# Drive wheel kit for farm robots and guided vehicles

**Who and why**
- Builders of small farm robots and guided vehicles want a driven wheel that bolts on and takes position commands.
- One kit holds a servo hub motor, a wheel with tyre, and a servo drive.

**Performance**
- 48 V, 800 W
- 70 N m rated, 120 N m peak at the wheel
- 100 rpm rated, 200 rpm top
- 100 kg carried per wheel
- Free play at the tread, motor held: 2 mm at most
- Commands by pulse and direction, or by a bus chained from drive to drive; an input for the vehicle's stop circuit

**Size and mass**
- 16 inch tyre for soil, in a size that dealers stock
- Nothing more than 220 mm outboard of the chassis plate
- At least 90 mm of ground clearance beside the loaded tyre
- Drive within 210 x 120 x 55 mm, without plugs
- Packed kit 13.5 kg at most, for one person to lift

**Must fit**
- Chassis: 10 mm steel plate with a 15.2 mm slot, open downward, for an M18 x 1.5 axle end; a 12 mm hole 20.5 mm above the axle
- Wheel face: four M12 x 1.5 on a 100 mm circle, 60 mm pilot, since users own other wheels

**Environment**
- Motor outdoors in mud and rain: IP65
- Drive in the vehicle's dry cabinet

**Business**
- 3,000 kits a year
- Factory cost 300 dollars at most; selling price 520 dollars

**Maker**
- A small builder of electric drives
- 200,000 dollars for all tooling
- The only machine that cuts hardened steel is a cylindrical grinder, for round seats and bores

---

## What the hub has to hold

The standard tyre 4.80/4.00-8 is 398 mm across, so 120 N m gives 120 / 0.199 = 603 N at the tread. The wheel carries 1,000 N. The tyre's middle lies 143.5 mm outboard of the axle's shoulder, and a 3 mm washer lies between shoulder and chassis plate, so the chassis joint sees 146.5 N m.

## Torque without a heavy motor

| Layout | At the brief's limits | Result |
|---|---|---|
| Direct drive | A 178 mm stator, 70 mm long, needs 70 / (2π × 0.089² × 0.070) = 20 kPa of air-gap shear. It works, but has 3.2 times the active surface | About 5 kg more iron, copper and magnets, against 1.4 kg of gears saved: over 13.5 kg, and about three times the copper and magnets to pay for |
| Planetary stage, ring held, carrier drives | 5.5 : 1, but the ring needs a wall back to the fixed axle, and the carrier must reach the shell | More parts in the same length |
| Planetary stage, carrier held, ring drives | 4.5 : 1; the ring sits directly in the turning shell | Chosen |

The rotor then needs 70 / 4.5 / 0.97 = 16 N m, and 27.5 N m at peak. A stator of 130 mm by 30 mm gives this at 16 / (2π × 0.065² × 0.030) = 20 kPa.

The rotor runs outside the stator. With the same 24 mm deep lamination outside an inner rotor, 145 mm overall leaves a 97 mm gap diameter and 56 % of the torque.

The winding has 27 coils and faces 30 magnets. Each conductor is six 0.85 mm wires, or 3.4 mm². At 0.55 N m per ampere, rated torque takes 29 A, or 8.5 A/mm². That is high for a sealed motor, so a thermistor on a coil end lets the drive cut back.

## Teeth that the shop can finish

Sun, planets and ring have 24, 42 and 108 teeth of module 1.25, and mesh over 12 mm. At peak each planet mesh carries 120 / 0.0675 / 3 = 593 N. Before load factors, contact stress is about 760 MPa at the sun and 360 MPa at the ring.

The sun and planets therefore need case-hardened 16MnCr5. The ring does not. It is cut last in quenched and tempered 42CrMo4, since nobody here can correct its teeth after a quench.

The carrier reacts 120 × (1 + 1/4.5) = 147 N m into the axle. Its press seat holds about 200 N m, and two keys back it up.

The steel ring is pressed into the aluminium drum with 0.08 mm. Expansion takes 0.0017 mm per kelvin, so the grip is gone about 47 K above room temperature. Four round keys then carry the torque.

## One fixed axle, clamped hard

The axle stands still; a 6006 bearing in the inboard cover and a 6303 in the outboard cover carry the shell. Their centres are 94 mm apart. The wheel load puts 1,000 × 120.5 / 94 = 1,282 N on the 6303 and 282 N the other way on the 6006. Two thin 6804 bearings carry the rotor, and one 6001 each planet.

A loose stub would see about 146.5 N m / 530 mm³ = 276 MPa at its neck, cycling with every bump. So a 28 mm shoulder is drawn against the chassis plate, through a hard 3 mm washer. Without it, a plain slot would ride on the fillets at the shoulder; the washer's 1.2 mm chamfers clear them. The nut at 200 N m gives about 200 / (0.185 × 0.018) = 60 kN. The shoulder's face, from 10.7 to 13.65 mm radius, then stays shut to about 60,000 × (13.65² + 10.7²) / (4 × 13.65) = 331,000 N mm, or 330 N m. Two faces at about 12 mm radius hold 2 × 60,000 × 0.14 × 0.012 = 202 N m by friction, against 120. Flats 15 mm across in the slot back this up.

A pair of wedge-locking washers under the nut keeps it from working loose. They bear on the torque washer, which can't turn on the axle's flats.

The 7.5 mm cable enters through an 8.5 mm bore and is potted over 55 mm, which seals and anchors it. The leads leave through side slots on the neutral axis of the wheel load.

## Keeping mud out

The outboard cover is closed over the axle's end, so only one rotating seal is needed: a double-lip 28 x 35 x 5 at the inboard cover. An O-ring of 2 mm cord seals each cover spigot, squeezed to 1.55 mm.

## A wheel from two pressings

Disc, well and outboard flange are one drawn piece of 2.5 mm steel. A second ring forms the inboard flange and is welded to a step in the well. A rolled band with a separate disc would add a butt seam that must also hold air. Each nut seats on a pressed boss that springs.

## Position despite gear play

A magnetic code disc sits on the rotor, so gear play stays outside the servo loop. Three Hall latches give commutation. Teeth are thinned 0.08 mm, four times between sun and ring: 0.32 mm at 67.5 mm radius, or 0.94 mm at the tread.

## Two boards in the drive

The power board is 92.4 mm deep and the control board 60.4 mm. Side by side they need 153 mm, against 120 allowed, so they stack on 22 mm posts. The power board gives its heat through a pad to the 2.5 mm aluminium floor. A double RJ45 socket chains the bus; the 25-way socket takes the stop circuit, and has an output for the relay that releases the vehicle's parking brake.

## Materials and processes

The cost aim rules out milling the hollow parts. The closed cover alone would start as 2.9 kg of bar. Tooling money goes mainly to four casting dies, the lamination die and the wheel's press tools; drum and drive case need none.

| Pieces | Material | Process and what it asks |
|---|---|---|
| Shaft | 42CrMo4 | Turned, drilled, milled; round seats ground |
| Covers, stator support, rotor hub | A380 | Die-cast with draft; 0.5 mm stock on turned faces |
| Drum | 6061-T6 | Turned from tube, tapped |
| Laminations | M400-50A | Progressive die |
| End insulators | Aramid card | Die-cut |
| Rotor yoke; stator spacer | S235; 11SMnPb30 | Turned |
| Sun, planets | 16MnCr5 | Hobbed, case-hardened, bores ground |
| Ring gear | 42CrMo4 | Turned, teeth cut last |
| Carrier; planet pins | 42CrMo4; C45 | Turned; pin seats ground |
| Wheel disc, rim ring | DC01 | Drawn, welded, powder coated |
| Torque washer | S235 | Laser-cut, bent, zinc plated |
| Drive base; lid | 5052-H32; DC01 | Laser-cut, bent |
| Boards | FR4 | Soldered |

Bearings, magnets, wire, seals, studs, tyre, valve and connectors are bought.

## Assembly and service

1. Wind the stator, fit its sensor boards, and key it onto the shaft.
2. Plug in and pot the cable; press on the open cover and its seal.
3. Slide on the rotor, then the sun, then press on the carrier with its planets.
4. Screw on the drum with its ring gear.
5. Pick shims for 0.1 mm of end float, and screw on the closed cover.
6. Bolt on the wheel, and connect the drive.

For service, four nuts free the wheel and eight screws the closed cover. Its bearing slides off the shaft, which opens the gears. The carrier needs a puller.

## Check against the brief

| Target | Verdict |
|---|---|
| 48 V, 800 W; 70 N m at 100 rpm | 733 W at that point, but by estimate missed as a lasting load: see the first weak spot; duration to be tested |
| 120 N m peak | 50 A, for 3 s in 30; to be tested |
| 200 rpm | About 215 rpm unloaded; 800 W leaves 38 N m at 200 rpm; to be tested |
| 100 kg | Chassis joint estimated to stay shut to 330 N m, against 146.5; to be tested |
| Free play 2 mm | 0.94 mm from the teeth; bearings add some; to be tested |
| Commands, stop input | Sockets provided; function to be tested |
| 16 inch stock tyre | Met: 4.80/4.00-8 |
| 220 mm outboard | Met: 198.5 mm, with the shoulder washer |
| 90 mm clearance | 113.5 mm unloaded, so the tyre may sink 23.5 mm; to be tested |
| Drive size | Met: 184.5 x 108.5 x 48 mm, against 210 x 120 x 55 mm |
| 13.5 kg packed | 12 kg reckoned without packing, which leaves 1.5 kg for it; to be weighed |
| Chassis and wheel face | Wheel face met: four M12 x 1.5 studs on 100 mm, 60 mm pilot. Chassis met only if the torque washer is packed with its tab outboard: see the last weak spot. The shoulder washer holds a plain slot 3 mm off the shoulder, where its edges would meet the 0.5 mm fillets of the flats, and its end the neck's 1 mm fillet |
| IP65 motor | To be tested |
| Cost, tooling | Not costed: parts and tools have to be priced against 300 dollars a kit and 200,000 dollars in all before release. Gearing, castings and pressings serve the cost; tube and bent sheet spare tooling |
| Grinder only | Met: only round seats, bores and spline tips are finished hard |

Weak spots that remain:
- In still air the winding is estimated to reach its 135 °C cut-back after about 40 minutes at the rated point. Does the buyer need 70 N m for longer at a stretch? That would take a longer stator, at a cost in mass and money. Its length has to be worked out from a measured heat run; the model doesn't have it.
- The bearings' outer rings stay tight in the covers only to about 75 °C. The heat run must also show how hot the covers get with the winding at 135 °C. If they pass 75 °C, these seats need a tighter fit or retaining compound, which the model doesn't have.
- The load rating depends on the shaft nut's 60 kN; if it works loose, the stub can break. The locking washers rub differently from a plain washer, so the 200 N m is an estimate until the torque that gives 60 kN has been measured on them.
- There is no parking brake; the vehicle needs one, or it can roll away on a slope with the power off. It must be spring-applied. The drive's output releases it through a relay. After a stop the output drops out once the wheel stands, and at the latest when the bridge shuts down or the power fails; to be tested.
- The torque washer is drawn with its tab inboard, away from the chassis plate. The builder can't turn it round, since the shaft nut doesn't pass the cable's plug. It must be packed with the tab outboard, where it clears the open cover by 4.5 mm; the model doesn't show this yet.

I won't release the kit before the buyer has answered on the rated torque, the covers' heat and the nut's torque are measured, the cost is worked out, the torque washer is turned round and the brake output is tested. The stator's length stays open until the buyer's answer and the heat run are in.

design.py (build123d, millimetres) builds the pieces and their assembly, and ends with product, the parts list, where each made piece names the folder of its shop programs. Its other words: bodies: what moves as one, the first standing still; joins: how the copies of a body hold; joints: a tree, each at 0 in the pose drawn; couples: gears, screws, belts and cables; cables: drawn only; order: each copy with the way it comes from, and how far; show: about six seconds of the product at work; stands: false if it is held, hung or bolted down; mounted: what a wall, door or bench holds; part_of: the larger machine; in_place: wound, tied or threaded where it sits; yearly: how many are made in a year; spec: the ratings, loads, sizes and flows of such a product; drives: what moves each axis; tools: tool points with their payload. Part 1 of 3:

FILE: design.py
"""Servo hub motor wheel kit, 16 inch, 48 V, 800 W: geared hub motor, steel wheel with tyre, and servo drive."""
import math

from build123d import *


# Motor and wheel pieces are drawn about the axle: Z runs outboard from the edge of the open cover, Y is up.
# A third number in an outline point is its corner: a radius, or, if negative, a chamfer.

# ---- Shell
DRUM_D, DRUM_Z0, DRUM_Z1, DRUM_BORE = 170, 8, 66.5, 154
COVER_EDGE, DISH_D, DISH_RISE = 8, 140, 7
SCREW_CIRCLE, SCREW_COUNT, SCREW_SINK_D, OPEN_GRIP, CLOSED_GRIP, SCREW_HOLE = 162, 8, 10, 4, 6, 4.5
SCREW_D, SCREW_LENGTH, SCREW_THREAD, SCREW_DRILLED = 4, 14, 12, 15
SHELL_ANGLE, STUD_ANGLE = 15, -4
SPIGOT_LENGTH, SPIGOT_PLAY, SPIGOT_BORE = 6.8, 0.1, 147.6
ORING_BORE, ORING_CORD, GROOVE_DEPTH, GROOVE_WIDTH, GROOVE_FROM = 150, 2, 1.55, 2.7, 1.8
STOCK, LEAD_IN, ORING_RAMP = 0.5, 0.5, (0.55, 1.3)
CORE_CIRCLE, CORE_WIDTH, CORE_FROM, CORE_DRAFT = 160.8, 4, 6.1, 3  # pockets in the covers' flanges
OPEN_BOSS_Z, OPEN_BOSS_D, OPEN_BOSS_FOOT, OPEN_WALL = -12.5, 51, 65, 3.8
CLOSED_D, CLOSED_WALL = 171, 4.5
WHEEL_FACE = DRUM_Z1 + COVER_EDGE + DISH_RISE
PILOT_D, PILOT_TOP_D, PILOT_Z, RELIEF_D, RELIEF_DEPTH = 60, 50, 107, 78, 1.5
STUD_CIRCLE, STUD_COUNT, STUD_D, STUD_PITCH = 100, 4, 12, 1.5  # wheel face 4 x 100, M12 x 1.5
STUD_HOLE, STUD_BOSS_D, STUD_BOSS_Z, STUD_END = 12.5, 25, 73, 104
NUT_FLATS, NUT_LENGTH = 19, 33

# ---- Shaft
# The nut, at some 200 N m, draws the shoulder and its washer against the chassis plate with 60 kN. The joint stays shut to 330 N m, 2.2 times the rated wheel load,
# leaves the stub 50 MPa of bending at that rating, and holds 200 N m of torque by friction; the flats in the plate's slot back it up.
SHAFT_END, SHOULDER_Z, THREAD_D, THREAD_PITCH, FLATS = -70, -22, 18, 1.5, 15
FLATS_FILLET = 0.5  # the flats run into the shoulder; the shoulder washer holds a plain slot clear of this fillet and of the neck's
SHOULDER_D, NECK, NECK_FILLET, CABLE_BORE, CABLE_BORE_END = 28, 5.5, 1, 8.5, 12
WASHER_D, WASHER_T, TAB_WIDTH, TAB_REACH, TAB_HEIGHT, TAB_BEND = 33, 3, 9, 11, 22, 2.5
WASHER_CHAMFER, LOCK_WASHERS = 1.2, (19.5, 34.5, 3.4)  # the chamfer clears the neck's fillet even where the washer touches the shaft
MAIN_BEARING, OUTER_BEARING, ROTOR_BEARING, PLANET_BEARING = (30, 55, 13), (17, 47, 14), (20, 32, 7), (12, 28, 8)
MAIN_BEARING_Z, ROTOR_BEARING_Z, OUTER_BEARING_Z = -5.5, 26, 88
SHIM, END_FLOAT = (17.1, 24, 0.7), 0.1  # shim rings DIN 988 17 x 24, picked at assembly to leave the shell this end float
SEAL, SEAL_STOP_D, SEAL_STOP_T = (SHOULDER_D, 35, 5), 32, 1.3
COLLAR_D, COLLAR_Z0, COLLAR_Z1 = 35, MAIN_BEARING_Z + MAIN_BEARING[2], 15.5
SUPPORT_SEAT, SEAT_END, SUPPORT_Z1 = 28, 24.2, 24.4
SPACER_BORE, SPACER_D, SPACER_T, SPACER_NOSE_D = 20.3, 34, 1, 23
JOURNAL, JOURNAL_END, SLIDE_PLAY, SHAFT_FILLET = 20, 101.5, 0.01, 0.5
CARRIER_SEAT, CARRIER_PILOT, CARRIER_SEAT_END, CARRIER_FILLET = 19, 5, 86.5, 0.3
WIRE_SLOT, WIRE_SLOT_Z = 9, (2, 15)
STATOR_KEY, STATOR_KEY_DEPTH = (5, 5, 8), 3  # two, DIN 6885 AB
CARRIER_KEY, CARRIER_KEY_Z, CARRIER_KEY_DEPTH = (6, 6, 22), 63.5, 3.5  # two, DIN 6885 A
CLIP_T, CLIP_GROOVE_W = 1.2, 1.3  # DIN 472
SNAP_GROOVE_D, SNAP_GROOVE_W = 19.2, 1.4  # snap ring SW 20
PRESS, PIN_PRESS, BEARING_PRESS, CARRIER_PRESS, COMPOUND = 0.04, 0.03, 0.02, 0.05, 0.04
MAIN_PRESS, OUTER_PRESS = 0.03, 0.025  # P7, for C3 bearings: their outer rings turn under the load, and stay tight in the covers to 75 C

# ---- Motor: 27 teeth, 30 magnets
STATOR_D, STATOR_BORE, SLOT_BOTTOM_D, TEETH, TOOTH_W, TIP_DEPTH, SLOT_MOUTH = 130, 82, 92, 27, 6.5, 2, 2.5
SHEET_T, SHEETS, STACK_Z0 = 0.5, 60, 6
STACK_Z1 = STACK_Z0 + SHEETS * SHEET_T
STACK_KEY_W, STACK_KEY_DEPTH, BOND = 4, 1.5, 0.05
INSULATOR_T, INSULATOR_D, LINER, COIL_END = 0.8, 125.6, 0.25, 4
COIL_R = (SLOT_BOTTOM_D / 2 + 0.8, STATOR_D / 2 - TIP_DEPTH - 1.4)
HALL_MOUTH, HALL_CIRCLE, HALL_ANGLES, THERMISTOR_TOOTH = 4.3, 128, (140, 180, 220), 14
HALL_SIZE, THERMISTOR_SIZE, THERMISTOR_ANGLE = (1.5, 4.1, 3), (1.6, 2.3, 3), THERMISTOR_TOOTH * 360 / TEETH
SUPPORT_Z0, SUPPORT_WEB, SUPPORT_HUB_D, SUPPORT_RIM_BORE, SUPPORT_FLANGE_D = 0.7, (19, 23), 38, 74, 92
SUPPORT_WINDOWS, SUPPORT_WINDOW, SUPPORT_WINDOW_R, WINDOW_CORNER, WINDOW_DRAFT = 8, (7.4, 13), 31, 2, 4
HALL_BOARD_T, HALL_BOARD_R, HALL_BOARD_SPAN, HALL_SCREW_R, HALL_SCREW_ANGLES = 1, (34, 67), 100, 43, (150, 210)
HALL_LEAD_R, HALL_LEAD_ANGLE = 35.7, 142
AIR_GAP, MAGNET_T, MAGNET_ARC, MAGNETS = 0.5, 3, 11, 30
YOKE_D, YOKE_BORE, YOKE_Z0, YOKE_Z1 = 145, STATOR_D + 2 * (AIR_GAP + MAGNET_T), 5, 42.5
ROTOR_WEB, ROTOR_HUB_D, ROTOR_FLANGE_D, ROTOR_SPIGOT_Z, ROTOR_NOSE = (42, 45.5), 40, 142, 37.5, 46.5
ROTOR_WINDOWS, ROTOR_WINDOW_D, ROTOR_WINDOW_CIRCLE = 6, 22, 88
YOKE_PINS, YOKE_PIN, YOKE_PIN_Z, YOKE_PIN_ANGLE = 3, (2.5, 8), 40, 30
ROTOR_CLIP_Z = ROTOR_BEARING_Z + 2 * ROTOR_BEARING[2]

# ---- Planetary stage, carrier fixed, 108 : 24 = 4.5 : 1
MODULE, SUN_TEETH, PLANET_TEETH, RING_TEETH, PLANETS, BACKLASH = 1.25, 24, 42, 108, 3, 0.08
GEAR_Z0, GEAR_Z1 = 47.5, 59.5
PLANET_R = MODULE * (SUN_TEETH + PLANET_TEETH) / 2
SUN_BORE, SUN_Z0, SUN_Z1, SPLINE_D = 20.5, 41.7, 59.7, 29.6
RING_D, RING_STOP_D, RING_PINS, RING_PIN_D, RING_PIN_Z, RING_PIN_ANGLE = 149, 146.4, 4, 4, GEAR_Z0 - 2, 22.5
RING_PIN_LENGTH, RING_PIN_SEAT, RING_NOTCH, RING_PILOT = 10, 4.1, 8.3, 2.5
PLANET_LIP, PLANET_LIP_D, PLANET_GROOVE_D = 1.5, 24, 29.4
PLANET_BEARING_Z = GEAR_Z0 + PLANET_LIP
PIN_D, PIN_COLLAR_D, PIN_Z0, PIN_GROOVE_D, PIN_CLIP_T = 12, 16, 46.7, 11.5, 1
CARRIER_D, CARRIER_Z0, CARRIER_Z1, CARRIER_HUB_D, CARRIER_HOLE_D, CARRIER_HOLE_R = 102, 61.5, 68.5, 36, 24, 34
CARRIER_END = OUTER_BEARING_Z - END_FLOAT - SHIM[2]

# ---- Encoder: a code disc on the rotor, read by a chip on the stator
CODE_DISC, CODE_TRACK_R, CHIP_H, CHIP_GAP = (38, 55, 1.5), 24.3, 0.9, 0.4
ENCODER_BOARD_T, ENCODER_BOARD_R, ENCODER_BOARD_ANGLES = 1, (20.5, 35.8), (104, 211)
ENCODER_SCREW_R, ENCODER_SCREW_ANGLES, ENCODER_BOSS_D = 31.5, (112.5, 202.5), 6
SIGNAL_ANGLE, HALL_SOCKET_ANGLE, SOCKET_PITCH, SOCKET_W, SOCKET_H = 180, 135, 2, 6.3, 6.5
CODE_DISC_Z = SUPPORT_Z1 + ENCODER_BOARD_T + CHIP_H + CHIP_GAP

# ---- Wheel: rim 2.50 x 8, tyre 4.80/4.00-8; W runs outboard from the tyre's middle
RIM_T, SEAT_D, RIM_WIDTH, FLANGE_D, FLANGE_W, WELL_D = 2.5, 202.4, 63.5, 227, 39, 176
WHEEL_INSET, RING_LAND_D, POCKET_D, POCKET_DEPTH, POCKET_SLOPE = 40, 150, 136, 7, 32
STEP_W, DISH_WALL_D, STEP_FILLET = -10.5, 161, 2
RIB_TIP_R, RIB_ANGLE, CENTRE_HOLE, BOLT_HOLE = 45, 19, 60.5, 14
# Each nut, at 70 N m, seats in a pressed boss that stands clear of the hub and springs; the boss's foot lies over the stud's boss in the cover.
BOSS_D, BOSS_CREST_D, BOSS_DIMPLE_D, BOSS_RISE, BOSS_LIFT = 23, 18, 11, 3, 1
SEAT_CONE, SEAT_FOOT = 60, WHEEL_FACE + 2.2  # the usual 60 degree cone of M12 x 1.5 wheel nuts
WELL_TOP, WELL_FOOT = (100, 18), (WELL_D / 2, 6)
VALVE_HOLE, VALVE_ANGLE = 11.5, 225
TYRE_D, CROWN_R, CROWN_ANGLE, TREAD_DEPTH, TYRE_WIDTH, CARCASS = 398, 70, 42, 4.5, 102, 4
TREAD_PITCHES, STUD_STEP, STUD_LONG, STUD_WIDE, STUD_CORNER, SIDE_RING_R = 34, 9, 20, 16, 11, (154, 159)
WHEEL_Z = WHEEL_FACE + WHEEL_INSET

# ---- Servo drive: X along the front, Y to the back, Z up
CASE_L, CASE_W, CASE_H, BASE_T, BASE_BEND, LID_T, LID_BEND = 166.5, 99.5, 48, 2.5, 2.5, 1, 1
EAR_REACH, EAR_WIDTH, EAR_SLOT, EAR_Z = 9, 21, 5, 24
LID_GAP, LID_FOOT, LID_FOOT_Y = 0.4, 13, (5, 91)
LID_SCREWS = [(x, y) for x in (8, CASE_L - 8) for y in (16, 80)]
CLINCH_HOLE, CLINCH_H = 4.2, 5
BOARD_T, BOARD_X, BOARD_FRONT, POWER_BACK, CONTROL_BACK, POST_H = 1.6, (14, 152.5), 1.6, 94, 62, 22
POWER_Z = CLINCH_H
CONTROL_Z = POWER_Z + BOARD_T + POST_H
POSTS = [(x, y) for x in (18.5, 148) for y in (22, 57.5)]
POWER_SCREWS = [(18.5, 86), (148, 86), (59, 7), (95.5, 55), (119.5, 55)]
TERMINAL_X, TERMINAL_WAYS, TERMINAL_PITCH, TERMINAL_H, TERMINAL_PIN_Y, BARRIER_REACH = 105, 8, 10, 13.5, 6, 9
NETWORK_X, NETWORK_SIZE = 37, (32, 16, 13.4)
NETWORK_PEGS, NETWORK_PEG_Y, PEG_HOLE, SHIELD_TAB_Y, SHIELD_TAB_HOLE = 25.4, 5.65, 3.25, 8.7, 1.6
IO_X, FEEDBACK_X, DSUB_H, DSUB_AXIS = 80.8, 124.3, 12.5, 6.3
DSUB_B, DSUB_E = (53, 47.04, 38.4, 9.12), (30.8, 25, 16.3, 10.89)  # shell sizes B and E: flange, screw centres, shell, board locks behind the flange
LAMP_X, LAMP_Z, SETUP_X, SETUP_SIZE = (27.2, 37.5), 33.6, 46.5, (8, 9, 7)
EARTH = (159.5, 11)
LINK_AT, LINK_SIZE, LINK_SOCKET_H = (52, 56), (38.1, 5.1), 8.5
ADDRESS_X, ADDRESS_Y, ADDRESS_WINDOW, ADDRESS_SIZE = LID_T + 1.5, 40, (14, 7), (10, 11.7, 6.5)
PAD_X, PAD_Y = (62, 143), (20, 50.5)
WINDOW_PLAY = 0.5
TERMINALS = [TERMINAL_X + (k - (TERMINAL_WAYS - 1) / 2) * TERMINAL_PITCH for k in range(TERMINAL_WAYS)]
TERMINAL_Z = POWER_Z + BOARD_T + TERMINAL_H / 2
DSUB_Z = CONTROL_Z + BOARD_T + DSUB_AXIS
FORK_T, FORK_RISE, FORK_LENGTH = 0.8, 10, 30
# Four cores of 2.6 lie in a circle of 6.3 under a 0.6 jacket: three 3 mm2 ETFE phases, and a foil-screened bundle of eight 0.75 signal wires
CABLE_D, CORE_D, WIRE_D, HALL_LEAD_D = 7.5, 2.6, 0.75, 2.2
GUARD_LENGTH, GUARD_SLEEVE, END_SLEEVE = 32, 10, 45

UP = (Align.CENTER, Align.CENTER, Align.MIN)
DOWN = (Align.CENTER, Align.CENTER, Align.MAX)


# ---------------------------------------------------------------- outlines
def polar(radius, angle):
    return radius * math.cos(math.radians(angle)), radius * math.sin(math.radians(angle))


def spans(points, closed=True):
    """An outline as (start, end, radius, middle): radius 0 is a line, above 0 an arc that turns left."""
    out, marks = [], []
    for k, point in enumerate(points):
        here, corner = Vector(*point[:2]), point[2] if len(point) > 2 else 0
        if not corner or not closed and k in (0, len(points) - 1):
            marks.append((here, here, 0, None))
            continue
        back = (Vector(*points[k - 1][:2]) - here).normalized()
        ahead = (Vector(*points[(k + 1) % len(points)][:2]) - here).normalized()
        half = math.acos(back.dot(ahead)) / 2
        cut = corner / math.tan(half) if corner > 0 else -corner
        middle = here + (back + ahead).normalized() * (corner / math.sin(half) - corner)
        marks.append((here + back * cut, here + ahead * cut, math.copysign(corner, ahead.cross(back).Z) if corner > 0 else 0, middle))
    for k, (a, b, radius, middle) in enumerate(marks):
        if (b - a).length > 1e-6:
            out.append(((a.X, a.Y), (b.X, b.Y), radius, (middle.X, middle.Y)))
        after = marks[(k + 1) % len(marks)][0]
        if (closed or k < len(marks) - 1) and (after - b).length > 1e-6:
            out.append(((b.X, b.Y), (after.X, after.Y), 0, None))
    return out


def curves(points, closed=True):
    return [Edge.make_three_point_arc(a, middle, b) if radius else Edge.make_line(a, b) for a, b, radius, middle in spans(points, closed)]


def sketch(points, plane=Plane.XZ):
    """The face inside an outline; on the XZ plane its points are (radius, z)."""
    with BuildSketch(plane) as face:
        make_face(curves(points))
    return face.sketch


def level(z):
    return Plane.XY.offset(z)


def band(inner, outer, z0, z1, corner=0):
    """The section of a ring between two diameters."""
    return [(inner / 2, z0, corner), (outer / 2, z0, corner), (outer / 2, z1, corner), (inner / 2, z1, corner)]


def shifted(points, by):
    """An open outline moved sideways, to its left; its radii stay concentric."""
    out = []
    for k, point in enumerate(points):
        here = Vector(*point[:2])
        ways = [(Vector(*points[i + 1][:2]) - Vector(*points[i][:2])).normalized() for i in (max(k - 1, 0), min(k, len(points) - 2))]
        first, second = (Vector(-way.Y, way.X) for way in ways)
        there = here + (first + second) * (by / (1 + first.dot(second)))
        out.append((there.X, there.Y, point[2] - math.copysign(1, ways[0].cross(ways[1]).Z) * by if len(point) > 2 else 0))
    return out


def flank(teeth, radius, thinner):
    """Half the angle of a 20 degree involute tooth at a radius."""
    pitch = MODULE * teeth / 2
    involute = lambda angle: math.tan(angle) - angle
    base = pitch * math.cos(math.radians(20))
    return math.degrees((math.pi * MODULE / 2 - thinner) / 2 / pitch + involute(math.radians(20)) - involute(math.acos(min(base / radius, 1))))


def toothed(teeth, root, tip, thinner, z):
    """A toothed outline between two diameters, with a tooth on +X."""
    foot = max(root / 2, MODULE * teeth / 2 * math.cos(math.radians(20)))
    radii, step = (foot, (foot + tip / 2) / 2, tip / 2), 360 / teeth
    land, gap = flank(teeth, tip / 2, thinner), flank(teeth, foot, thinner)
    with BuildLine() as tooth:
        for side in (-1, 1):
            ThreePointArc(*(polar(r, side * flank(teeth, r, thinner)) for r in radii))
            if foot > root / 2:
                Line(polar(root / 2, side * gap), polar(foot, side * gap))
        ThreePointArc(*(polar(tip / 2, a) for a in (-land, 0, land)))
        ThreePointArc(*(polar(root / 2, a) for a in (gap, step / 2, step - gap)))
    return Face(Wire([edge.rotate(Axis.Z, k * step) for k in range(teeth) for edge in tooth.edges()])).moved(Pos(0, 0, z))


def tip_d(teeth):
    return MODULE * (teeth + 2)


def root_d(teeth):
    return MODULE * (teeth - 2.5)


# ---------------------------------------------------------------- shell
def spigot(face, way):
    """A cover's turned flange and spigot, from the rim inward; way is where the drum lies."""
    return [(CLOSED_D / 2 + 1, face), ((DRUM_BORE - SPIGOT_PLAY) / 2, face), ((DRUM_BORE - SPIGOT_PLAY) / 2, face + way * SPIGOT_LENGTH, -LEAD_IN),
            (SPIGOT_BORE / 2 - 1, face + way * SPIGOT_LENGTH)]


def spigot_cut(face, way):
    beyond = face + way * (SPIGOT_LENGTH + 2)
    return [*spigot(face, way), (SPIGOT_BORE / 2 - 1, beyond), (CLOSED_D / 2 + 1, beyond)]


def spigot_cast(face, way, rim):
    end = face + way * (SPIGOT_LENGTH + STOCK)
    return [(rim / 2, face + way * STOCK), (DRUM_BORE / 2 + 0.7, face + way * STOCK, 0.8), (DRUM_BORE / 2 + 0.35, end), (SPIGOT_BORE / 2 + 0.2, end)]


def oring_groove(face, way):
    return band(DRUM_BORE - 2 * GROOVE_DEPTH, DRUM_BORE + 1, *sorted((face + way * GROOVE_FROM, face + way * (GROOVE_FROM + GROOVE_WIDTH))))


MAIN_BORE_R, MAIN_FLOOR, OPEN_INSIDE = MAIN_BEARING[1] / 2, MAIN_BEARING_Z + STOCK, OPEN_WALL - DISH_RISE
SEAL_FLOOR = OPEN_BOSS_Z + SEAL[2]
SEAL_BACK = SEAL_FLOOR + SEAL_STOP_T
OPEN_CAST = [
    (SEAL[1] / 2 - 0.35, OPEN_BOSS_Z), (OPEN_BOSS_D / 2, OPEN_BOSS_Z, 2), (OPEN_BOSS_FOOT / 2, -DISH_RISE, 3), (DISH_D / 2, -DISH_RISE, 6), (DRUM_D / 2 - 0.25, 0, 0.6),  # outside
    *spigot_cast(DRUM_Z0, 1, DRUM_D), (SPIGOT_BORE / 2 - 0.5, -0.5, 2.5), (DISH_D / 2 - 1, OPEN_INSIDE, 3), (MAIN_BORE_R + 11, OPEN_INSIDE),  # spigot and dish
    (MAIN_BORE_R + 6, OPEN_INSIDE - 1.1), (MAIN_BORE_R + 3.9, OPEN_INSIDE - 1.1, 1), (MAIN_BORE_R + 3.3, COLLAR_Z0),
    (MAIN_BORE_R - 0.3, COLLAR_Z0), (MAIN_BORE_R - 0.95, MAIN_FLOOR, 0.8),  # bearing boss
    (MAIN_BORE_R - 2.5, MAIN_FLOOR), (MAIN_BORE_R - 2.8, MAIN_FLOOR - 3.7, 1), (SEAL[1] / 2 + 3.1, MAIN_FLOOR - 3.7, 1), (SEAL[1] / 2 + 2.8, SEAL_BACK),  # cored ring
    (SEAL_STOP_D / 2 - 0.3, SEAL_BACK), (SEAL_STOP_D / 2 - 0.5, SEAL_FLOOR - STOCK), (SEAL[1] / 2 - 0.8, SEAL_FLOOR - STOCK, 0.6)]
OPEN_BORES = [(MAIN_BORE_R + 1, COLLAR_Z0), (MAIN_BORE_R - MAIN_PRESS / 2, COLLAR_Z0, -LEAD_IN), (MAIN_BORE_R - MAIN_PRESS / 2, MAIN_BEARING_Z),
              (SEAL_STOP_D / 2, MAIN_BEARING_Z), (SEAL_STOP_D / 2, SEAL_FLOOR - 1)]
SEAL_BORE = [(SEAL[1] / 2 + 1, OPEN_BOSS_Z), (SEAL[1] / 2, OPEN_BOSS_Z, -LEAD_IN), (SEAL[1] / 2, SEAL_FLOOR), (SEAL_STOP_D / 2 - 1, SEAL_FLOOR)]


def bore_cut(points):
    """The room that a bored contour leaves."""
    rise = math.copysign(0.01, points[0][1] - points[-1][1])
    return [*points, *([(0, points[-1][1])] if points[-1][0] else []), (0, points[0][1] + rise), (points[0][0], points[0][1] + rise)]


def flange_cores(face, way, grip, depth):
    """What the die keeps free in a cover's rim: the seats and holes of the screws, and a pocket between each two."""
    with BuildPart() as cores:
        with BuildSketch(level(face - way * grip)):
            with PolarLocations(SCREW_CIRCLE / 2, SCREW_COUNT):
                Circle(SCREW_SINK_D / 2)
        extrude(amount=COVER_EDGE + DISH_RISE, dir=(0, 0, -way), taper=-CORE_DRAFT / 2)
        with BuildSketch(level(face - way * grip)):
            with PolarLocations(SCREW_CIRCLE / 2, SCREW_COUNT):
                Circle(SCREW_HOLE / 2 - 0.15)
        extrude(amount=grip + STOCK, dir=(0, 0, way), taper=CORE_DRAFT)
        with BuildSketch(level(face + way * STOCK)):
            with PolarLocations(0, SCREW_COUNT):
                SlotArc(Edge.make_circle(CORE_CIRCLE / 2, start_angle=CORE_FROM, end_angle=360 / SCREW_COUNT - CORE_FROM), CORE_WIDTH)
        extrude(amount=depth + STOCK, dir=(0, 0, -way), taper=CORE_DRAFT)
        floors = [floor for z in (face - way * grip, face - way * depth) for floor in cores.faces().filter_by(Plane.XY).filter_by_position(Axis.Z, z - 0.01, z + 0.01)]
        fillet([edge for floor in floors for edge in floor.outer_wire().edges()], 0.6)
    return cores.part


def open_cover_casting():
    with BuildPart() as casting:
        revolve(sketch(OPEN_CAST), Axis.Z)
        add(flange_cores(DRUM_Z0, 1, OPEN_GRIP, 6), mode=Mode.SUBTRACT)
    return casting.part


def make_open_cover():
    with BuildPart() as cover:
        add(open_cover_casting())
        for cut in (spigot_cut(DRUM_Z0, 1), oring_groove(DRUM_Z0, 1), bore_cut(OPEN_BORES), bore_cut(SEAL_BORE)):
            revolve(sketch(cut), Axis.Z, mode=Mode.SUBTRACT)
        with Locations((0, 0, DRUM_Z0)), PolarLocations(SCREW_CIRCLE / 2, SCREW_COUNT):
            Hole(SCREW_HOLE / 2, OPEN_GRIP)
    return cover.part


CLOSED_INSIDE, OUTER_SEAT_Z = WHEEL_FACE - CLOSED_WALL, OUTER_BEARING_Z + OUTER_BEARING[2]
OUTER_BORE_R, OUTER_MOUTH, PILOT_FOOT = OUTER_BEARING[1] / 2, OUTER_BEARING_Z - 1, CLOSED_INSIDE - 1.5
CLOSED_CAST = [
    (0, PILOT_Z), (PILOT_TOP_D / 2, PILOT_Z, 1.5), (PILOT_D / 2 + 0.3, PILOT_Z - 5), (PILOT_D / 2 + 0.7, WHEEL_FACE - RELIEF_DEPTH, 0.8),  # pilot
    (RELIEF_D / 2 + 3, WHEEL_FACE + STOCK), (DISH_D / 2 - 1.1, WHEEL_FACE + STOCK), (CLOSED_D / 2 - 0.25, DRUM_Z1 + COVER_EDGE, 0.6),  # wheel face and cone
    *spigot_cast(DRUM_Z1, -1, CLOSED_D), (SPIGOT_BORE / 2 - 0.5, CLOSED_INSIDE - 2.5, 2.5), (DISH_D / 2 - 1, CLOSED_INSIDE, 3),  # spigot and dish
    (RELIEF_D / 2 - 2, CLOSED_INSIDE, 5), (PILOT_D / 2 + 1, PILOT_FOOT, 5), (PILOT_D / 2 - 3.7, PILOT_FOOT, 1), (PILOT_D / 2 - 4.3, OUTER_MOUTH, 0.8),
    (OUTER_BORE_R - 0.3, OUTER_MOUTH), (OUTER_BORE_R - 0.95, OUTER_SEAT_Z - STOCK, 0.8),  # bearing seat
    (OUTER_BORE_R - 3, OUTER_SEAT_Z - STOCK), (OUTER_BORE_R - 3.5, OUTER_SEAT_Z + 1.5, 1), (0, OUTER_SEAT_Z + 1.5)]
CLOSED_BORES = [(OUTER_BORE_R + 0.8, OUTER_MOUTH), (OUTER_BORE_R - OUTER_PRESS / 2, OUTER_MOUTH, -LEAD_IN), (OUTER_BORE_R - OUTER_PRESS / 2, OUTER_SEAT_Z),
                (OUTER_BORE_R - 4, OUTER_SEAT_Z)]
WHEEL_SEAT = [(DISH_D / 2 + 2, WHEEL_FACE), (PILOT_D / 2, WHEEL_FACE), (PILOT_D / 2, PILOT_Z - 3)]


def closed_cover_casting():
    with BuildPart() as casting:
        revolve(sketch(CLOSED_CAST), Axis.Z)
        with BuildSketch(level(CLOSED_INSIDE + 1)):  # bosses under the stud heads and ribs between them
            with PolarLocations(STUD_CIRCLE / 2, STUD_COUNT, start_angle=STUD_ANGLE):
                Circle(STUD_BOSS_D / 2 + 0.5)
            with PolarLocations(STUD_CIRCLE / 2 + 3, STUD_COUNT, start_angle=STUD_ANGLE + 45):
                SlotOverall(28, 4)
        extrude(amount=STUD_BOSS_Z - CLOSED_INSIDE - 1, taper=6)
        fillet(casting.edges(Select.NEW), 0.8)
        with Locations((0, 0, STUD_BOSS_Z)), PolarLocations(STUD_CIRCLE / 2, STUD_COUNT, start_angle=STUD_ANGLE):
            Cone(STUD_HOLE / 2 - 0.3, STUD_HOLE / 2 - 0.8, WHEEL_FACE + STOCK - STUD_BOSS_Z, align=UP, mode=Mode.SUBTRACT)
        add(flange_cores(DRUM_Z1, -1, CLOSED_GRIP, 6.5), mode=Mode.SUBTRACT)
    return casting.part


def make_closed_cover():
    with BuildPart() as cover:
        add(closed_cover_casting())
        for cut in (spigot_cut(DRUM_Z1, -1), oring_groove(DRUM_Z1, -1), bore_cut(CLOSED_BORES), [*WHEEL_SEAT, (WHEEL_SEAT[0][0], PILOT_Z)]):
            revolve(sketch(cut), Axis.Z, mode=Mode.SUBTRACT)
        with Locations((0, 0, DRUM_Z1 + CLOSED_GRIP)), PolarLocations(SCREW_CIRCLE / 2, SCREW_COUNT):
            Hole(SCREW_HOLE / 2, CLOSED_GRIP)
        with Locations((0, 0, WHEEL_FACE)), PolarLocations(STUD_CIRCLE / 2, STUD_COUNT, start_angle=STUD_ANGLE):
            Hole(STUD_HOLE / 2, WHEEL_FACE - STUD_BOSS_Z)
    return cover.part


RING_SEAT_Z = DRUM_Z1 - SPIGOT_LENGTH - 0.2
DRUM_OPEN_BORE = [(DRUM_BORE / 2 + ORING_RAMP[0], DRUM_Z0), (DRUM_BORE / 2, DRUM_Z0 + ORING_RAMP[1]),
                  (DRUM_BORE / 2, GEAR_Z0 - 7), (RING_STOP_D / 2, GEAR_Z0 - 3), (RING_STOP_D / 2, GEAR_Z0)]
DRUM_GEAR_BORE = [(RING_D / 2, GEAR_Z0), (RING_D / 2, RING_SEAT_Z, -0.3), (DRUM_BORE / 2, RING_SEAT_Z),
                  (DRUM_BORE / 2, DRUM_Z1 - ORING_RAMP[1]), (DRUM_BORE / 2 + ORING_RAMP[0], DRUM_Z1)]
DRUM_OUTSIDE = [(DRUM_D / 2, DRUM_Z1, -0.8), (DRUM_D / 2, DRUM_Z0, -0.3)]


def make_drum():
    with BuildPart() as drum:
        revolve(sketch(DRUM_OPEN_BORE + DRUM_GEAR_BORE + DRUM_OUTSIDE), Axis.Z)
        for z, align in ((DRUM_Z0, UP), (DRUM_Z1, DOWN)):
            with Locations((0, 0, z)), PolarLocations(SCREW_CIRCLE / 2, SCREW_COUNT):
                Cylinder(SCREW_D / 2, SCREW_THREAD, align=align, mode=Mode.SUBTRACT)
                Cylinder(3.3 / 2, SCREW_DRILLED, align=align, mode=Mode.SUBTRACT)
        with Locations((0, 0, RING_PIN_Z)), PolarLocations(RING_D / 2, RING_PINS, start_angle=RING_PIN_ANGLE):  # seats of the round keys
            Cylinder(RING_PIN_SEAT / 2, DRUM_Z1 - RING_PIN_Z, align=UP, mode=Mode.SUBTRACT)
    return drum.part


def make_wheel_stud():
    # The knurl is drawn as a plain shank, a little over its hole
    with BuildPart() as stud:
        knurl = (STUD_HOLE + 0.08) / 2
        revolve(sketch([(0, STUD_BOSS_Z - 3), (10, STUD_BOSS_Z - 3, 1), (10, STUD_BOSS_Z), (knurl, STUD_BOSS_Z), (knurl, WHEEL_FACE - 1.5),
                        (STUD_D / 2, WHEEL_FACE - 0.7), (STUD_D / 2, STUD_END, -1), (0, STUD_END)]), Axis.Z)
    return stud.part


def seat_radius(z):
    """The cone on which a wheel nut seats."""
    return BOLT_HOLE / 2 + (z - SEAT_FOOT) * math.tan(math.radians(SEAT_CONE / 2))


def make_wheel_nut():
    foot, corner = SEAT_FOOT, NUT_FLATS / math.sqrt(3)
    with BuildPart() as nut:
        with BuildSketch(level(foot)):
            RegularPolygon(corner, 6)
        extrude(amount=NUT_LENGTH)
        revolve(sketch([(STUD_D / 2, foot), (seat_radius(foot), foot), (seat_radius(foot + 7.4), foot + 7.4), (corner + 0.2, foot + 23), (NUT_FLATS / 2 - 0.3, foot + 24.5),
                        (NUT_FLATS / 2 - 0.3, foot + NUT_LENGTH, 8), (0, foot + NUT_LENGTH), (0, STUD_END + 3), (STUD_D / 2, STUD_END + 2)]), Axis.Z, mode=Mode.INTERSECT)
    return nut.part


# ---------------------------------------------------------------- shaft and what clamps it
JOURNAL_R, MAIN_SEAT_R, SUPPORT_SEAT_R = (JOURNAL - SLIDE_PLAY) / 2, (MAIN_BEARING[0] + SLIDE_PLAY) / 2, (SUPPORT_SEAT - COMPOUND) / 2
CARRIER_SEAT_R, CARRIER_PILOT_R, END_JOURNAL_R = (CARRIER_SEAT + CARRIER_PRESS) / 2, (CARRIER_SEAT - COMPOUND) / 2, (OUTER_BEARING[0] - SLIDE_PLAY) / 2
TRACK_END, PILOT_FROM = MAIN_BEARING_Z - 1.5, CARRIER_SEAT_END - CARRIER_PILOT
# The seal's track is smaller than the bearing's seat, so that the inner ring passes over it untouched.
SHAFT_INBOARD = [(THREAD_D / 2, SHAFT_END, -1.2), (THREAD_D / 2, SHOULDER_Z, NECK_FILLET), (SHOULDER_D / 2 - 0.35, SHOULDER_Z), (SHOULDER_D / 2, SHOULDER_Z + 1),
                 (SHOULDER_D / 2, TRACK_END), (MAIN_SEAT_R, MAIN_BEARING_Z), (MAIN_SEAT_R, COLLAR_Z0, SHAFT_FILLET), (COLLAR_D / 2, COLLAR_Z0, -0.3)]
# The carrier slides on its pilot until the keys have entered, and is then pressed home against the journal's end.
SHAFT_OUTBOARD = [(COLLAR_D / 2, COLLAR_Z1, -0.3), (SUPPORT_SEAT_R, COLLAR_Z1, SHAFT_FILLET), (SUPPORT_SEAT_R, SEAT_END, -0.4), (JOURNAL_R, SEAT_END, SHAFT_FILLET),
                  (JOURNAL_R, CARRIER_Z0), (CARRIER_SEAT_R, CARRIER_Z0, CARRIER_FILLET), (CARRIER_SEAT_R, PILOT_FROM - 0.5), (CARRIER_PILOT_R, PILOT_FROM),
                  (CARRIER_PILOT_R, CARRIER_SEAT_END, -0.3), (END_JOURNAL_R, CARRIER_SEAT_END, SHAFT_FILLET), (END_JOURNAL_R, JOURNAL_END, -1)]
SNAP_GROOVE = (SNAP_GROOVE_D, ROTOR_CLIP_Z, ROTOR_CLIP_Z + SNAP_GROOVE_W)
STATOR_KEY_Z, STATOR_KEY_FLOOR, CARRIER_KEY_FLOOR = SEAT_END - STATOR_KEY[2], SUPPORT_SEAT / 2 - STATOR_KEY_DEPTH, CARRIER_SEAT / 2 - CARRIER_KEY_DEPTH
# On both sides: (width, floor, centres of the round ends). The stator's run out of the seat's end.
KEYWAYS = [(STATOR_KEY[0], STATOR_KEY_FLOOR, STATOR_KEY_Z + STATOR_KEY[0] / 2, SEAT_END + 1),
           (CARRIER_KEY[0], CARRIER_KEY_FLOOR, CARRIER_KEY_Z + CARRIER_KEY[0] / 2, CARRIER_KEY_Z + CARRIER_KEY[2] - CARRIER_KEY[0] / 2)]
THREAD_END = SHOULDER_Z - NECK


def sideways(side, x, z):
    """A plane that faces +X or -X, with its own x along the axle."""
    return Plane((side * x, 0, z), x_dir=(0, 0, 1), z_dir=(side, 0, 0))


def make_shaft():
    with BuildPart() as shaft:
        bore = [(0, JOURNAL_END), (0, CABLE_BORE_END + 1.5), (CABLE_BORE / 2, CABLE_BORE_END), (CABLE_BORE / 2, SHAFT_END, -0.8)]
        revolve(sketch(SHAFT_INBOARD + SHAFT_OUTBOARD + bore), Axis.Z)
        revolve(sketch(band(SNAP_GROOVE[0], JOURNAL + 1, *SNAP_GROOVE[1:])), Axis.Z, mode=Mode.SUBTRACT)
        flat = [(FLATS / 2, SHAFT_END), (FLATS / 2, SHOULDER_Z, FLATS_FILLET), (SHOULDER_D / 2, SHOULDER_Z), (SHOULDER_D / 2, SHAFT_END)]
        for side in (1, -1):
            extrude(sketch([(side * x, *rest) for x, *rest in flat]), amount=SHOULDER_D / 2, both=True, mode=Mode.SUBTRACT)
        with BuildSketch(sideways(1, 0, sum(WIRE_SLOT_Z) / 2)):  # the leads' way out, on the neutral axis of the wheel load
            SlotOverall(WIRE_SLOT_Z[1] - WIRE_SLOT_Z[0], WIRE_SLOT)
        extrude(amount=COLLAR_D, both=True, mode=Mode.SUBTRACT)
        for width, floor, z0, z1 in KEYWAYS:
            with BuildSketch(*(sideways(side, floor, (z0 + z1) / 2) for side in (1, -1))):
                SlotCenterToCenter(z1 - z0, width)
            extrude(amount=width, mode=Mode.SUBTRACT)
    return shaft.part


def flats_hole():
    with BuildSketch() as hole:
        Circle(THREAD_D / 2 + 0.2)
        Rectangle(FLATS + 0.15, WASHER_D, mode=Mode.INTERSECT)
    return hole.sketch


def make_torque_washer():
    """Lies on the flats, and its tab in a hole of the chassis plate: it keeps the shaft from sliding out of the plate's slot."""
    with BuildPart() as washer:
        with BuildSketch():
            Circle(WASHER_D / 2)
        extrude(amount=WASHER_T)
        tab = [(WASHER_D / 2 - 3, 0), (TAB_HEIGHT, 0, TAB_BEND + WASHER_T), (TAB_HEIGHT, TAB_REACH)]
        extrude(sketch(tab + shifted(tab, WASHER_T)[::-1], Plane.YZ), amount=TAB_WIDTH / 2, both=True)
        extrude(flats_hole(), amount=WASHER_T, mode=Mode.SUBTRACT)
    return washer.part


def make_ring(inner, outer, height, corner=0):
    with BuildPart() as ring:
        revolve(sketch(band(inner, outer, 0, height, corner)), Axis.Z)
    return ring.part


def make_shaft_nut():
    with BuildPart() as nut:
        with BuildSketch():
            RegularPolygon(27 / math.sqrt(3), 6)
        extrude(amount=18)
        revolve(sketch([(0, 0), (16, 0), (16, 16.4), (13.2, 18), (0, 18)]), Axis.Z, mode=Mode.INTERSECT)
        revolve(sketch([(0, 0), (WASHER_D / 2 + 0.5, 0, -0.3), (WASHER_D / 2 + 0.5, 2), (13, 4), (0, 4)]), Axis.Z)
        Hole(THREAD_D / 2)
    return nut.part


# ---------------------------------------------------------------- standard parts
def make_bearing(size, ring):
    bore, outside, width = size
    part, mouth = bore + 0.32 * (outside - bore), -1 if width > 10 else -0.3
    inner = [(bore / 2, 0, mouth), (part / 2, 0, -0.3), (part / 2, width, -0.3), (bore / 2, width, mouth)]
    with BuildPart() as race:
        revolve(sketch(inner if ring == "inner" else band(part + 0.6, outside, 0, width, -0.3)), Axis.Z)
    return race.part


def make_wheel_bearing(size, ring):
    # The balls are drawn as one bead on the inner ring
    bore, outside, width = size
    with BuildPart() as race:
        add(make_bearing(size, ring))
        with Locations((0, 0, width / 2)):
            Torus((bore + outside) / 4, 0.14 * (outside - bore) + 0.03 * (ring == "outer"), mode=Mode.ADD if ring == "inner" else Mode.SUBTRACT)
    return race.part


def make_seal():
    bore, outside, width = SEAL
    with BuildPart() as seal:
        revolve(sketch([(bore / 2 - 0.15, 0.3), (bore / 2 + 1.2, 0), (outside / 2 + 0.1, 0, -0.4), (outside / 2 + 0.1, width, -0.4), (outside / 2 - 1.3, width),
                        (outside / 2 - 1.3, 1.4), (bore / 2 + 1.8, 1.4), (bore / 2 + 1.6, width - 0.5), (bore / 2 + 0.5, width - 0.5),
                        (bore / 2 - 0.25, width - 1.4), (bore / 2 + 0.7, 1.8)]), Axis.Z)
    return seal.part


def make_oring():
    with BuildPart() as ring:
        Torus(DRUM_BORE / 2 - GROOVE_DEPTH / 2, ORING_CORD / 2)
    return ring.part


def make_circlip(inner, outer, thickness, lug_r=0):
    """An open ring; lug_r is where the eyes for the pliers stand."""
    with BuildPart() as clip:
        with BuildSketch():
            Circle(outer / 2)
            Circle(inner / 2, mode=Mode.SUBTRACT)
            eyes = [polar(lug_r, side * math.degrees(2.6 / lug_r)) for side in (1, -1)] if lug_r else []
            for eye in eyes:
                with Locations(eye):
                    Circle(1.6)
                    Circle(0.75, mode=Mode.SUBTRACT)
            Rectangle(outer, 1.6, align=(Align.MIN, Align.CENTER), mode=Mode.SUBTRACT)
        extrude(amount=thickness)
    return clip.part


def make_key(size, round_ends):
    width, height, length = size
    half, tail = width / 2, width / 2 * (round_ends == 2)
    with BuildPart() as key:
        extrude(sketch([(0, -half, half), (length, -half, tail), (length, half, tail), (0, half, half)], Plane.XY), amount=height, dir=(0, 0, 1))
    return key.part


def make_pin(d, length):
    with BuildPart() as pin:
        revolve(sketch([(0, 0), (d / 2, 0, -0.2), (d / 2, length, -0.2), (0, length)]), Axis.Z)
    return pin.part


def make_socket_screw():
    with BuildPart() as screw:
        revolve(sketch([(0, -SCREW_LENGTH), (SCREW_D / 2, -SCREW_LENGTH, -0.45), (SCREW_D / 2, 0), (3.5, 0), (3.5, 4, -0.35), (0, 4)]), Axis.Z)
        with BuildSketch(level(4)):
            RegularPolygon(1.5, 6, major_radius=False)
        extrude(amount=-2.2, mode=Mode.SUBTRACT)
    return screw.part


def make_cross_screw(d, length, head_d, head_h, sunk=False):
    top = 0 if sunk else head_h
    head = [(d / 2, -head_h), (head_d / 2, (head_d - d) / 2 - head_h), (head_d / 2, 0)] if sunk else [(d / 2, 0), (head_d / 2, 0), (head_d / 2, head_h, head_h * 0.55)]
    with BuildPart() as screw:
        revolve(sketch([(0, -length), (d / 2, -length, -d / 10), *head, (0, top)]), Axis.Z)
        with BuildSketch(level(top)):
            Rectangle(d, d / 4)
            Rectangle(d / 4, d)
        extrude(amount=-head_h * 0.6, mode=Mode.SUBTRACT)
    return screw.part


# ---------------------------------------------------------------- stator
def slot_outline(mouth):
    """One slot, on +X, open to the outside."""
    half = math.pi / TEETH
    wall = lambda x: x * math.tan(half) - TOOTH_W / 2 / math.cos(half)
    foot, neck, out = SLOT_BOTTOM_D / 2, STATOR_D / 2 - TIP_DEPTH, STATOR_D / 2 + 1
    side = [(foot, wall(foot), 0.8), (neck - 0.4, wall(neck - 0.4), 0.5), (neck, mouth / 2, 0), (out, mouth / 2, 0)]
    return side + [(x, -y, r) for x, y, r in side[::-1]]


def slot_outlines():
    """All slots; three mouths are widened for the Hall sensors."""
    angles = [(k + 0.5) * 360 / TEETH for k in range(TEETH)]
    turned = lambda x, y, r, angle: (*polar(math.hypot(x, y), angle + math.degrees(math.atan2(y, x))), r)
    return [[turned(*p, angle) for p in slot_outline(HALL_MOUTH if round(angle) in HALL_ANGLES else SLOT_MOUTH)] for angle in angles]


def stator_plate(outside, thickness):
    with BuildPart() as plate:
        with BuildSketch():
            Circle(outside / 2)
            Circle((STATOR_BORE + BOND) / 2, mode=Mode.SUBTRACT)
            with Locations((0, STATOR_BORE / 2 - STACK_KEY_DEPTH + 0.2)):  # tongue in the support's groove
                Rectangle(STACK_KEY_W - 0.1, 3, align=(Align.CENTER, Align.MIN))
            add([sketch(points, Plane.XY) for points in slot_outlines()], mode=Mode.SUBTRACT)
        extrude(amount=thickness)
    return plate.part


def make_lamination():
    return stator_plate(STATOR_D, SHEET_T)


def make_insulator():
    return stator_plate(INSULATOR_D, INSULATOR_T)


def make_coil():
    """Seven turns of six strands of 0.85 mm on one tooth, with their slot liner."""
    long = STACK_Z1 - STACK_Z0 + 2 * INSULATOR_T
    with BuildPart() as coil:
        for x in COIL_R:
            with BuildSketch(Plane.YZ.offset(x)):
                RectangleRounded(2 * x * math.tan(math.pi / TEETH) - 0.3, long + 2 * COIL_END, COIL_END)
        loft()
        Box(STATOR_D, TOOTH_W + 2 * LINER, long, mode=Mode.SUBTRACT)
    return coil.part


LINKS_Z0, LINKS_H, LINKS_BORE = STACK_Z1 + INSULATOR_T, 3.4, 85


def make_winding_links():
    """The laced bundle of coil-to-coil wires and the star point."""
    return make_ring(LINKS_BORE, SLOT_BOTTOM_D + 1.6, LINKS_H, 1.2)


STACK_STOP = STACK_Z0 - INSULATOR_T
SUPPORT_END = STACK_Z1 + INSULATOR_T
SUPPORT_CAST = [(SUPPORT_SEAT / 2 - 0.85, COLLAR_Z1 - STOCK), (SUPPORT_HUB_D / 2, COLLAR_Z1 - STOCK, 0.5), (SUPPORT_HUB_D / 2 + 0.35, SUPPORT_WEB[0], 1.5),
                (SUPPORT_RIM_BORE / 2 - 0.4, SUPPORT_WEB[0], 1),
                (SUPPORT_RIM_BORE / 2 + 0.4, SUPPORT_Z0), (SUPPORT_FLANGE_D / 2 - 0.2, SUPPORT_Z0, 0.5), (SUPPORT_FLANGE_D / 2, STACK_STOP + STOCK),
                (STATOR_BORE / 2 + 0.85, STACK_STOP + STOCK, 0.8),
                (STATOR_BORE / 2 + 0.3, SUPPORT_END), (SUPPORT_RIM_BORE / 2 + 0.3, SUPPORT_END, 2), (SUPPORT_RIM_BORE / 2 - 0.4, SUPPORT_WEB[1], 1),
                (SUPPORT_HUB_D / 2 + 0.3, SUPPORT_WEB[1], 1), (SUPPORT_HUB_D / 2, SUPPORT_Z1 + STOCK, 0.5), (SUPPORT_SEAT / 2 - 0.3, SUPPORT_Z1 + STOCK)]
SUPPORT_OUTSIDE = [(STATOR_BORE / 2 - 1, SUPPORT_END), (STATOR_BORE / 2, SUPPORT_END, -LEAD_IN), (STATOR_BORE / 2, STACK_STOP), (SUPPORT_FLANGE_D / 2 + 1, STACK_STOP)]
SUPPORT_BORE = [(SUPPORT_HUB_D / 2 + 0.5, COLLAR_Z1), (SUPPORT_SEAT / 2, COLLAR_Z1, -LEAD_IN), (SUPPORT_SEAT / 2, SUPPORT_Z1 + 1)]

def support_casting():
    with BuildPart() as casting:
        revolve(sketch(SUPPORT_CAST), Axis.Z)
        with BuildSketch(level(SUPPORT_WEB[1])):  # bosses under the encoder board
            with Locations(*(polar(ENCODER_SCREW_R, a) for a in ENCODER_SCREW_ANGLES)):
                Circle(ENCODER_BOSS_D / 2 + 0.2)
        extrude(amount=SUPPORT_Z1 + STOCK - SUPPORT_WEB[1], taper=6)
        web = casting.faces().filter_by(Plane.XY).filter_by_position(Axis.Z, SUPPORT_WEB[1], SUPPORT_WEB[1]).sort_by(SortBy.AREA)[-1]
        fillet([edge for wire in web.inner_wires() if wire.length < 30 for edge in wire.edges()], 0.8)
        with BuildSketch(level(SUPPORT_WEB[0])):
            with PolarLocations(SUPPORT_WINDOW_R, SUPPORT_WINDOWS):
                RectangleRounded(*SUPPORT_WINDOW, WINDOW_CORNER)
        extrude(amount=SUPPORT_WEB[1] - SUPPORT_WEB[0], taper=-WINDOW_DRAFT, mode=Mode.SUBTRACT)
    return casting.part


SUPPORT_KEYWAYS = 2 * (STATOR_KEY_FLOOR + STATOR_KEY[1] + 0.3)


def make_stator_support():
    with BuildPart() as support:
        add(support_casting())
        revolve(sketch([*SUPPORT_OUTSIDE, (SUPPORT_OUTSIDE[-1][0], SUPPORT_END + 1)]), Axis.Z, mode=Mode.SUBTRACT)
        revolve(sketch([*SUPPORT_BORE, (0, SUPPORT_Z1 + 1), (0, COLLAR_Z1 - 1), (SUPPORT_BORE[0][0], COLLAR_Z1 - 1)]), Axis.Z, mode=Mode.SUBTRACT)
        with Locations((0, 0, SUPPORT_Z1)):
            Cylinder(SUPPORT_RIM_BORE / 2 - 1.5, 1, align=UP, mode=Mode.SUBTRACT)
            Box(SUPPORT_KEYWAYS, STATOR_KEY[0], SUPPORT_Z1 - COLLAR_Z1, align=DOWN, mode=Mode.SUBTRACT)
        with Locations((0, STATOR_BORE / 2 - STACK_KEY_DEPTH, SUPPORT_Z0)):
            Box(STACK_KEY_W, SUPPORT_FLANGE_D, SUPPORT_END, align=(Align.CENTER, Align.MIN, Align.MIN), mode=Mode.SUBTRACT)
        with Locations(*((*polar(HALL_SCREW_R, a), SUPPORT_Z0) for a in HALL_SCREW_ANGLES)):
            Cylinder(2.5 / 2, STACK_STOP - SUPPORT_Z0, align=UP, mode=Mode.SUBTRACT)
        with Locations(*((*polar(ENCODER_SCREW_R, a), SUPPORT_Z1) for a in ENCODER_SCREW_ANGLES)):
            Hole(2.5 / 2, SUPPORT_Z1 - SUPPORT_WEB[0])
    return support.part


PHASE_R, PHASE_PITCH = SUPPORT_WINDOW_R + 1, CORE_D + 0.1


def make_lead_grommet():
    """Holds the three phases in a window of the support, clear of its edges and of all that turns."""
    with BuildPart() as grommet:
        with BuildSketch(level(SUPPORT_WEB[0])):
            with Locations((SUPPORT_WINDOW_R, 0)):
                RectangleRounded(*(side + 0.6 for side in SUPPORT_WINDOW), WINDOW_CORNER + 0.3)
            with Locations((PHASE_R, 0)):
                SlotCenterToCenter(2 * PHASE_PITCH, CORE_D + 0.1, rotation=90, mode=Mode.SUBTRACT)
        extrude(amount=SUPPORT_WEB[1] - SUPPORT_WEB[0] + 2)
    return grommet.part


SPACER_OUTSIDE = [(SPACER_NOSE_D / 2, ROTOR_BEARING_Z), (SPACER_NOSE_D / 2, SUPPORT_Z1 + SPACER_T), (SPACER_D / 2, SUPPORT_Z1 + SPACER_T, -0.2), (SPACER_D / 2, SUPPORT_Z1)]


def make_stator_spacer():
    """Keeps the support and its keys on their seat, and stops the inner rings of the rotor's bearings."""
    with BuildPart() as spacer:
        revolve(sketch([*SPACER_OUTSIDE, (SPACER_BORE / 2, SUPPORT_Z1), (SPACER_BORE / 2, ROTOR_BEARING_Z, -0.3)]), Axis.Z)
    return spacer.part


LEG_PITCH, LEG_HOLE = 1.27, 0.7
HALL_BOARD_Z = SUPPORT_Z0 - HALL_BOARD_T


HALL_AT, THERMISTOR_AT = (HALL_CIRCLE / 2, STACK_Z0 + 0.5), (COIL_R[1] + THERMISTOR_SIZE[0] / 2, STACK_STOP - COIL_END + 0.4)


def leg_places():
    """Where the legs of the Hall sensors and of the thermistor pass the board."""
    groups = [(HALL_AT[0], a, (-1, 0, 1)) for a in HALL_ANGLES] + [(THERMISTOR_AT[0], THERMISTOR_ANGLE, (-0.5, 0.5))]
    return [[tuple(Vector(radius, k * LEG_PITCH).rotate(Axis.Z, angle))[:2] for k in legs] for radius, angle, legs in groups]


def lead_places():
    """The holes for the six wires of the Hall lead."""
    return [polar(HALL_LEAD_R, HALL_LEAD_ANGLE + math.degrees((k - 2.5) * 1.6 / HALL_LEAD_R)) for k in range(6)]


def board_sector(radii, first, last, thickness):
    with BuildPart() as sector:
        revolve(sketch(band(2 * radii[0], 2 * radii[1], 0, thickness), Plane.XZ.rotated((0, 0, first))), Axis.Z, last - first)
    return sector.part


def make_hall_board():
    with BuildPart() as board:
        add(board_sector(HALL_BOARD_R, 180 - HALL_BOARD_SPAN / 2, 180 + HALL_BOARD_SPAN / 2, HALL_BOARD_T))
        with Locations(*(polar(HALL_SCREW_R, a) for a in HALL_SCREW_ANGLES)):
            Hole(2.7 / 2)
        with Locations(*(leg for legs in leg_places() for leg in legs), *lead_places()):
            Hole(LEG_HOLE / 2)
    return board.part


def make_leaded_sensor(size, legs, radius, z):
    """A Hall sensor in a slot's mouth, or the thermistor against a coil's end, with its legs down to the board."""
    with BuildPart() as sensor:
        with Locations((radius, 0, z)):
            Box(*size, align=UP)
            with GridLocations(1, LEG_PITCH, 1, legs):
                Box(0.4, 0.4, z + 0.6 - HALL_BOARD_Z, align=DOWN)
    return sensor.part


# ---------------------------------------------------------------- rotor
YOKE = band(YOKE_BORE, YOKE_D, YOKE_Z0, YOKE_Z1, -LEAD_IN)
YOKE_PIN_PLANES = [Plane((*polar(YOKE_D / 2, angle), YOKE_PIN_Z), z_dir=(*polar(1, angle), 0)) for angle in range(YOKE_PIN_ANGLE, 360, 360 // YOKE_PINS)]


def make_rotor_yoke():
    with BuildPart() as yoke:
        revolve(sketch(YOKE), Axis.Z)
        with Locations(*YOKE_PIN_PLANES):
            Hole(YOKE_PIN[0] / 2, YOKE_PIN[1])
    return yoke.part


def make_magnet():
    with BuildPart() as magnet:
        revolve(sketch(band(YOKE_BORE - 2 * MAGNET_T, YOKE_BORE - BOND, STACK_Z0, STACK_Z1)), Axis.Z, MAGNET_ARC)
    return magnet.part


SPLINE_Z0, SPLINE_BORE, ROTOR_SPIGOT_R = SUN_Z0 - 0.2, root_d(SUN_TEETH) + 0.325, (YOKE_BORE + 2 * PRESS) / 2
ROTOR_CAST = [(ROTOR_BEARING[1] / 2 - 0.3, ROTOR_BEARING_Z), (ROTOR_HUB_D / 2 - 0.3, ROTOR_BEARING_Z, 0.5), (ROTOR_HUB_D / 2 + 0.4, ROTOR_WEB[0], 2),
              (YOKE_BORE / 2 - 4, ROTOR_WEB[0], 1),
              (YOKE_BORE / 2 - 3.6, ROTOR_SPIGOT_Z), (YOKE_BORE / 2 + 0.4, ROTOR_SPIGOT_Z), (YOKE_BORE / 2 + 0.65, YOKE_Z1 - STOCK, 0.8),
              (ROTOR_FLANGE_D / 2, YOKE_Z1 - STOCK),
              (ROTOR_FLANGE_D / 2 - 0.2, ROTOR_WEB[1], 0.8), (ROTOR_HUB_D / 2 + 2, ROTOR_WEB[1], 2), (ROTOR_HUB_D / 2, ROTOR_NOSE, 2), (SPLINE_BORE / 2 - 0.3, ROTOR_NOSE),
              (SPLINE_BORE / 2 - 0.8, ROTOR_CLIP_Z - STOCK), (ROTOR_BEARING[1] / 2 - 0.95, ROTOR_CLIP_Z - STOCK, 0.8)]
ROTOR_OUTSIDE = [(YOKE_BORE / 2 - 1, ROTOR_SPIGOT_Z), (ROTOR_SPIGOT_R, ROTOR_SPIGOT_Z, -LEAD_IN), (ROTOR_SPIGOT_R, YOKE_Z1), (ROTOR_FLANGE_D / 2 + 1, YOKE_Z1)]
ROTOR_BORES = [(ROTOR_BEARING[1] / 2 + 1, ROTOR_BEARING_Z), ((ROTOR_BEARING[1] - BEARING_PRESS) / 2, ROTOR_BEARING_Z, -LEAD_IN),
               ((ROTOR_BEARING[1] - BEARING_PRESS) / 2, ROTOR_CLIP_Z),
               (SPLINE_D / 2 + 0.2, ROTOR_CLIP_Z), (SPLINE_D / 2 + 0.2, SPLINE_Z0), (SPLINE_BORE / 2, SPLINE_Z0), (SPLINE_BORE / 2, ROTOR_NOSE + 1)]
CODE_SEAT = [((CODE_DISC[0] - COMPOUND) / 2 - 1, ROTOR_BEARING_Z), ((CODE_DISC[0] - COMPOUND) / 2, ROTOR_BEARING_Z, -0.3),
             ((CODE_DISC[0] - COMPOUND) / 2, CODE_DISC_Z + CODE_DISC[2]), (ROTOR_HUB_D / 2 + 1, CODE_DISC_Z + CODE_DISC[2])]
SPLINE = (SUN_TEETH, SPLINE_BORE, SPLINE_D + 0.2, 0)


def rotor_casting():
    with BuildPart() as casting:
        revolve(sketch(ROTOR_CAST), Axis.Z)
        with Locations((0, 0, ROTOR_WEB[0])), PolarLocations(ROTOR_WINDOW_CIRCLE / 2, ROTOR_WINDOWS):
            Cone(ROTOR_WINDOW_D / 2 + 0.4, ROTOR_WINDOW_D / 2, ROTOR_WEB[1] - ROTOR_WEB[0], align=UP, mode=Mode.SUBTRACT)
    return casting.part


def make_rotor_hub():
    with BuildPart() as hub:
        add(rotor_casting())
        revolve(sketch([*ROTOR_OUTSIDE, (ROTOR_OUTSIDE[-1][0], ROTOR_SPIGOT_Z - 1)]), Axis.Z, mode=Mode.SUBTRACT)
        revolve(sketch([*CODE_SEAT, (CODE_SEAT[-1][0], ROTOR_BEARING_Z - 1)]), Axis.Z, mode=Mode.SUBTRACT)
        revolve(sketch(bore_cut(ROTOR_BORES)), Axis.Z, mode=Mode.SUBTRACT)
        extrude(toothed(*SPLINE, SPLINE_Z0), amount=ROTOR_NOSE - SPLINE_Z0, dir=(0, 0, 1), mode=Mode.SUBTRACT)
        with Locations(*YOKE_PIN_PLANES):
            Hole(YOKE_PIN[0] / 2, YOKE_PIN[1] + 1)
    return hub.part
